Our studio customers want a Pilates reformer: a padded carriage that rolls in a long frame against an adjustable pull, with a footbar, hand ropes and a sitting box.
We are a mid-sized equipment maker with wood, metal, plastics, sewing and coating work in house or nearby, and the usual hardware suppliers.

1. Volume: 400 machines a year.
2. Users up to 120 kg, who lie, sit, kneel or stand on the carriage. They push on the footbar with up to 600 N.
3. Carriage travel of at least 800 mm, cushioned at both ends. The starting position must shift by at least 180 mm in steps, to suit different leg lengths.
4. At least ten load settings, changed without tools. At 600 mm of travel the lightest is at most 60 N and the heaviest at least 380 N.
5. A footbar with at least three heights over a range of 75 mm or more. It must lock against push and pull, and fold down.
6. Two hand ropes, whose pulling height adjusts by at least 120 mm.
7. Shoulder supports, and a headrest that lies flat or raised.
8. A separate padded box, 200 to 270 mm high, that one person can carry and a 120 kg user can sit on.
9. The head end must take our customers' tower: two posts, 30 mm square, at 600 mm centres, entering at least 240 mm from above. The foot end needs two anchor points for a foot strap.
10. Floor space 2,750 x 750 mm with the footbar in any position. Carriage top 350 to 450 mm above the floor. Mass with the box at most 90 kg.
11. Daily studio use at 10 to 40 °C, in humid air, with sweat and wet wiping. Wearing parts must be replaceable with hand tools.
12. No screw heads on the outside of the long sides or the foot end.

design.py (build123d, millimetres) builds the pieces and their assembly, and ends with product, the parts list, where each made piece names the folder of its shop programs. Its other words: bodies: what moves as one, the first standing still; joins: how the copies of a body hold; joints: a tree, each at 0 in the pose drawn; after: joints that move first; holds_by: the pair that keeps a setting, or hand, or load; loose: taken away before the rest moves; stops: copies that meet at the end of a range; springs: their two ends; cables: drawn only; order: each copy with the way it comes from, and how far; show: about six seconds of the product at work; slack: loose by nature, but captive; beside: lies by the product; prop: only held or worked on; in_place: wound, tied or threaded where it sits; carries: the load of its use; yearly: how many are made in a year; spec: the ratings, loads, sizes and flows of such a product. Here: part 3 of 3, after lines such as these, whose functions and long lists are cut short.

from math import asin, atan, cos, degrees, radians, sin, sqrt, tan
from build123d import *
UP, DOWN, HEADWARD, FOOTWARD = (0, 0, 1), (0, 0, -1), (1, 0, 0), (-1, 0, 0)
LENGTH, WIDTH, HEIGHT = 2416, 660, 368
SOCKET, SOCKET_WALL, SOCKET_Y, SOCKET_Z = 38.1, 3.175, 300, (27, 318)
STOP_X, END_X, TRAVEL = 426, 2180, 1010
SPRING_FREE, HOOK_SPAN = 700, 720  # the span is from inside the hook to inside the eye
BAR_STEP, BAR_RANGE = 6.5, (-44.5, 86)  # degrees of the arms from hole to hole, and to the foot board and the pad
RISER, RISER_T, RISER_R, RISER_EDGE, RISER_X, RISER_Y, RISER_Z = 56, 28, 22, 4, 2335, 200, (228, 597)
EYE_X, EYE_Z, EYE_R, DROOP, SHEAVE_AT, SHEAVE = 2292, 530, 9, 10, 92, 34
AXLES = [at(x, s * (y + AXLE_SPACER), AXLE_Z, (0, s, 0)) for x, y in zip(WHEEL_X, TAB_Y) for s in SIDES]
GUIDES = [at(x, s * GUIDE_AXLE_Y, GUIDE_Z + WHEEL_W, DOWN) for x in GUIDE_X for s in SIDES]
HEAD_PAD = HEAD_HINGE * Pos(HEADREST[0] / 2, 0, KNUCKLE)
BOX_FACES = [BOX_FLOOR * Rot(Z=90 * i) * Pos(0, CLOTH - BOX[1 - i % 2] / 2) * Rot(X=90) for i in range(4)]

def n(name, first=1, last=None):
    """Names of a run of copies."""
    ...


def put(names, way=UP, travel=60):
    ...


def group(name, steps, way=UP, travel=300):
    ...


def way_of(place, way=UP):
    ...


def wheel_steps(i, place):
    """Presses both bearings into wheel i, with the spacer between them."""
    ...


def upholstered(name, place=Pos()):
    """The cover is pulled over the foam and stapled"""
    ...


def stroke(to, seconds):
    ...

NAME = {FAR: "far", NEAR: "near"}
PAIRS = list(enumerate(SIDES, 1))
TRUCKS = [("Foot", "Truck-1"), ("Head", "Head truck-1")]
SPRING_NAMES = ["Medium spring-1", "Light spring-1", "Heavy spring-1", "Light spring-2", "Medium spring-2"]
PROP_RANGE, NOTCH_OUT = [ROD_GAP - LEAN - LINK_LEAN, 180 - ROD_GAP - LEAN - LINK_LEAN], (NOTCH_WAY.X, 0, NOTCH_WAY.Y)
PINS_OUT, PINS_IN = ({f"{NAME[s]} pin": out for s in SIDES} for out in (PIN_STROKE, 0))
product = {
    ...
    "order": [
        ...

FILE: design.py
        # What is screwed to the side boards
        *[step for i, s in PAIRS for step in [
            put(n("Stop nut", 5 * i - 4, 5 * i) + n("Pivot nut", i), (0, -s, 0)),
            put([f"{NAME[s].title()} {piece}-1" for piece in ("track", "side plate")], (0, -s, 0)),
            put(n("Track screw", 10 * i - 9, 10 * i) + n("Plate screw", 5 * i - 4, 5 * i), (0, -s, 0)),
            *group(f"rack {i}", [put([f"{NAME[s].title()} gear rack-1"]), put(n("Strap eye", i) + n("Strap ring", i), DOWN, 80), put(n("Strap washer", i)), put(n("Strap nut", i))], (0, -s, 0), 60),
            put(n("Rack screw", 4 * i - 3, 4 * i), (0, -s, 0)),
            *group(f"stop {i}", [put(n("Stop core", i)), put(n("Buffer", i), (0, -s, 0))], (0, -s, 0), 60), put(n("End bumper", i), (0, -s, 0)),
            put(n("Stop knob", i) + n("Stop screw", i), (0, -s, 0))]],
        put(n("Cross tie"), DOWN), put(n("Tie screw", 1, 2), DOWN),
        *group("gear bar", [put(n("Gear bar")), put(n("Hook", 1, 5), HEADWARD), put(n("Hook nut", 1, 5), FOOTWARD, 20)], NOTCH_OUT, 50),

        # Carriage
        *group("carriage", [
            put(n("Base board")), put(n("Guide nut", 1, 8) + n("Keeper nut", 1, 8)), put(n("Spring rest", 1, 2), DOWN), put(n("Rest screw", 1, 4)), put(n("Cleat", 1, 2)), put(n("Cleat screw", 1, 4)),
            *[step for t, (end, truck) in enumerate(TRUCKS, 1) for step in group(f"truck {t}", [put([truck]), put(n(f"{end} striker", 1, 2), FOOTWARD)] + [step for i in (2 * t - 1, 2 * t) for step in [
                put(n("Short spacer", i + 8), way_of(AXLES[i - 1])), *wheel_steps(i, AXLES[i - 1]), put(n("Axle bolt", i), way_of(AXLES[i - 1])), put(n("Axle nut", i), way_of(AXLES[i - 1], DOWN), 20)]], DOWN, 40)],
            *[step for i in range(1, 5) for step in group(f"guide {i}", [
                put(n("Guide arm", i)), put(n("Long spacer", i), DOWN), *wheel_steps(i + 4, GUIDES[i - 1]), put(n("Guide bolt", i), DOWN, 80), put(n("Axle nut", i + 4))], DOWN, 80)],
            put(n("Guide washer", 1, 8), DOWN), put(n("Guide screw", 1, 8), DOWN),
            *group("anchor", [put(n("Spring anchor")), put(n("Spring eye", 1, 5), FOOTWARD), put(n("Eye nut", 1, 5), HEADWARD, 20)], DOWN, 40),
            put(n("Deck spacer", 1, 10)),
            *group("deck", [
                put(n("Deck")), put(n("Headrest label")), put(n("Deck nut", 1, 2)), put(n("Deck nut", 3, 6), DOWN),
                *group("headrest", [
                    put(n("Headrest board")), *upholstered("Headrest", HEAD_PAD), put(n("Bail"), way_of(HEAD_PAD, DOWN)), put(n("Saddle", 1, 2), way_of(HEAD_PAD, DOWN), 10),
                    put(n("Saddle screw", 1, 4), way_of(HEAD_PAD, DOWN), 20), put(n("Headrest leaf") + n("Deck leaf"), way_of(HEAD_PAD, DOWN), 20), put(n("Hinge screw", 4, 6), way_of(HEAD_PAD, DOWN), 20)]),
                put(n("Hinge screw", 1, 3)),
                *[step for i in (1, 2) for step in group(f"block {i}", [
                    put(n("Block core", i)), put(n("Block foam", i), FOOTWARD), put(n("Block cover", i), (0, 1, 0), 100), *[put(n("Block cap", 2 * i - 2 + k), (0, s, 0)) for k, s in PAIRS],
                    put(n("Block bracket", i), HEADWARD), put(n("Block screw", 2 * i - 1, 2 * i), HEADWARD)])],
                put(n("Bracket screw", 1, 4))]),
            put(n("Post", 1, 2)), put(n("Deck bolt", 1, 2) + n("Post bolt", 1, 2), DOWN, 80),
            *group("pad", [put(n("Pad board")), put(n("Pad nut", 1, 6)), *upholstered("Pad")]),
            put(n("Pad bolt", 1, 6), DOWN, 80),
            # The springs go through the rests into their eyes, and are stretched over their hooks by hand
            put(SPRING_NAMES, FOOTWARD, HOOK_SPAN + 20)]),
        put(n("Keeper", 1, 4), DOWN), put(n("Keeper bolt", 1, 8), DOWN),
        # Footbar
        {"group": "footbar", "steps": [
            put(n("Cross tube")), put(n("Sleeve"), (0, 1, 0), 560),
            *[step for i, s in PAIRS for step in [put(n("End plug", i), (0, s, 0)), put(n("Arm", i), (0, s, 0)), put(n("Bar screw", 2 * i - 1, 2 * i) + n("Pivot bush", i) + n("Link washer", i), (0, s, 0))]],
            *[step for i, s in PAIRS for step in [put(n("Link", i), (0, s, 0)), put(n("Link nut", i), (0, s, 0)), put(n("Link screw", i), (0, -s, 0))]],
            put(n("Cross rod")), *[put(n("Rod screw", i), (0, s, 0)) for i, s in PAIRS]]},
        put(["@footbar"], UP, 100),
        *[put(n(piece, i), (0, -s, 0)) for piece in ("Pivot washer", "Pivot screw") for i, s in PAIRS],
        *[put(n("Plunger", i) + n("Prop pin", i), (0, -s, 0)) for i, s in PAIRS],
        # Risers, pulleys and loops
        put(n("Riser packer", 1, 2), FOOTWARD), put(n("Packer screw", 1, 2), FOOTWARD), put(n("Riser", 1, 2), FOOTWARD),
        put(n("Riser washer", 1, 2) + n("Knob washer", 1, 2), FOOTWARD), put(n("Riser bolt", 1, 2) + n("Riser knob", 1, 2), FOOTWARD, 100),
        *[step for i in (1, 2) for step in group(f"pulley {i}", [
            put([f"{piece}-{i}" for piece in ("Eye bolt", "Pulley link", "Pulley block", "Sheave")]), put(n("Clamp knob", i), HEADWARD, 80), put(n("Clamp washer", 2 * i - 1), HEADWARD)], FOOTWARD, 80)],
        put(["Clamp washer-2", "Clamp washer-4"], HEADWARD), put(n("Clamp nut", 1, 2), HEADWARD),
        # The webbing is threaded through its D-ring, then sewn shut
        *[step for i in (1, 2) for step in group(f"loop {i}", [put(n("D-ring", i) + n("Snap hook", i)), {"put": n("Loop", i), "in_place": "threaded"}])],
        # Box
        *group("box", [
            put(n("Box panel")), put(n("Box end"), HEADWARD), put(n("Box end", 2), FOOTWARD), put(n("Box side"), (0, -1, 0)), put(n("Box side", 2), (0, 1, 0)),
            put(n("Box panel", 2)), put(n("Box foam")), put(n("Box base foam"), DOWN), put(n("Box cover"), UP, 250), put(n("Box cap")), put(n("Box cap", 2), DOWN),
            *[step for i, face in enumerate(BOX_FACES, 1) for step in [
                *group(f"handle {i}", [put(n("Handle", i)), put(n("Handle grip", i), way_of(face))], way_of(face), 60),
                *[put(n(piece, 2 * i - 1, 2 * i), way_of(face)) for piece in ("Handle washer", "Handle screw")]]]]),
    ],
    "show": [stroke(500, 1.5), stroke(0, 1.3), {"move": PINS_OUT, "seconds": 0.4}, {"move": {"footbar": -2 * BAR_STEP}, "seconds": 0.7}, {"move": PINS_IN, "seconds": 0.4},
             stroke(450, 1.1), stroke(0, 1.1)],
    "carries": [{"on": ["Pad cover-1"], "newtons": 1335}, {"on": ["Sleeve-1"], "newtons": 700}, {"on": ["Box cap-1"], "newtons": 1335}],
    "beside": ["Box cap-2"],
    "spec": {"size": [LENGTH + SOCKET, None, None], "grams": 77100,
             "work": [{"drive": "carriage", "by": "foot", "out": "carriage", "travel": TRAVEL}],
             # The legs push between the footbar and the two shoulder blocks
             "loads": [{"on": "Sleeve-1", "newtons": 700, "way": FOOTWARD}, {"on": "Block cover-1", "newtons": 350, "way": HEADWARD}, {"on": "Riser-1", "newtons": 400, "way": FOOTWARD, "at": [RISER_X, RISER_Y, EYE_Z]}]},
}
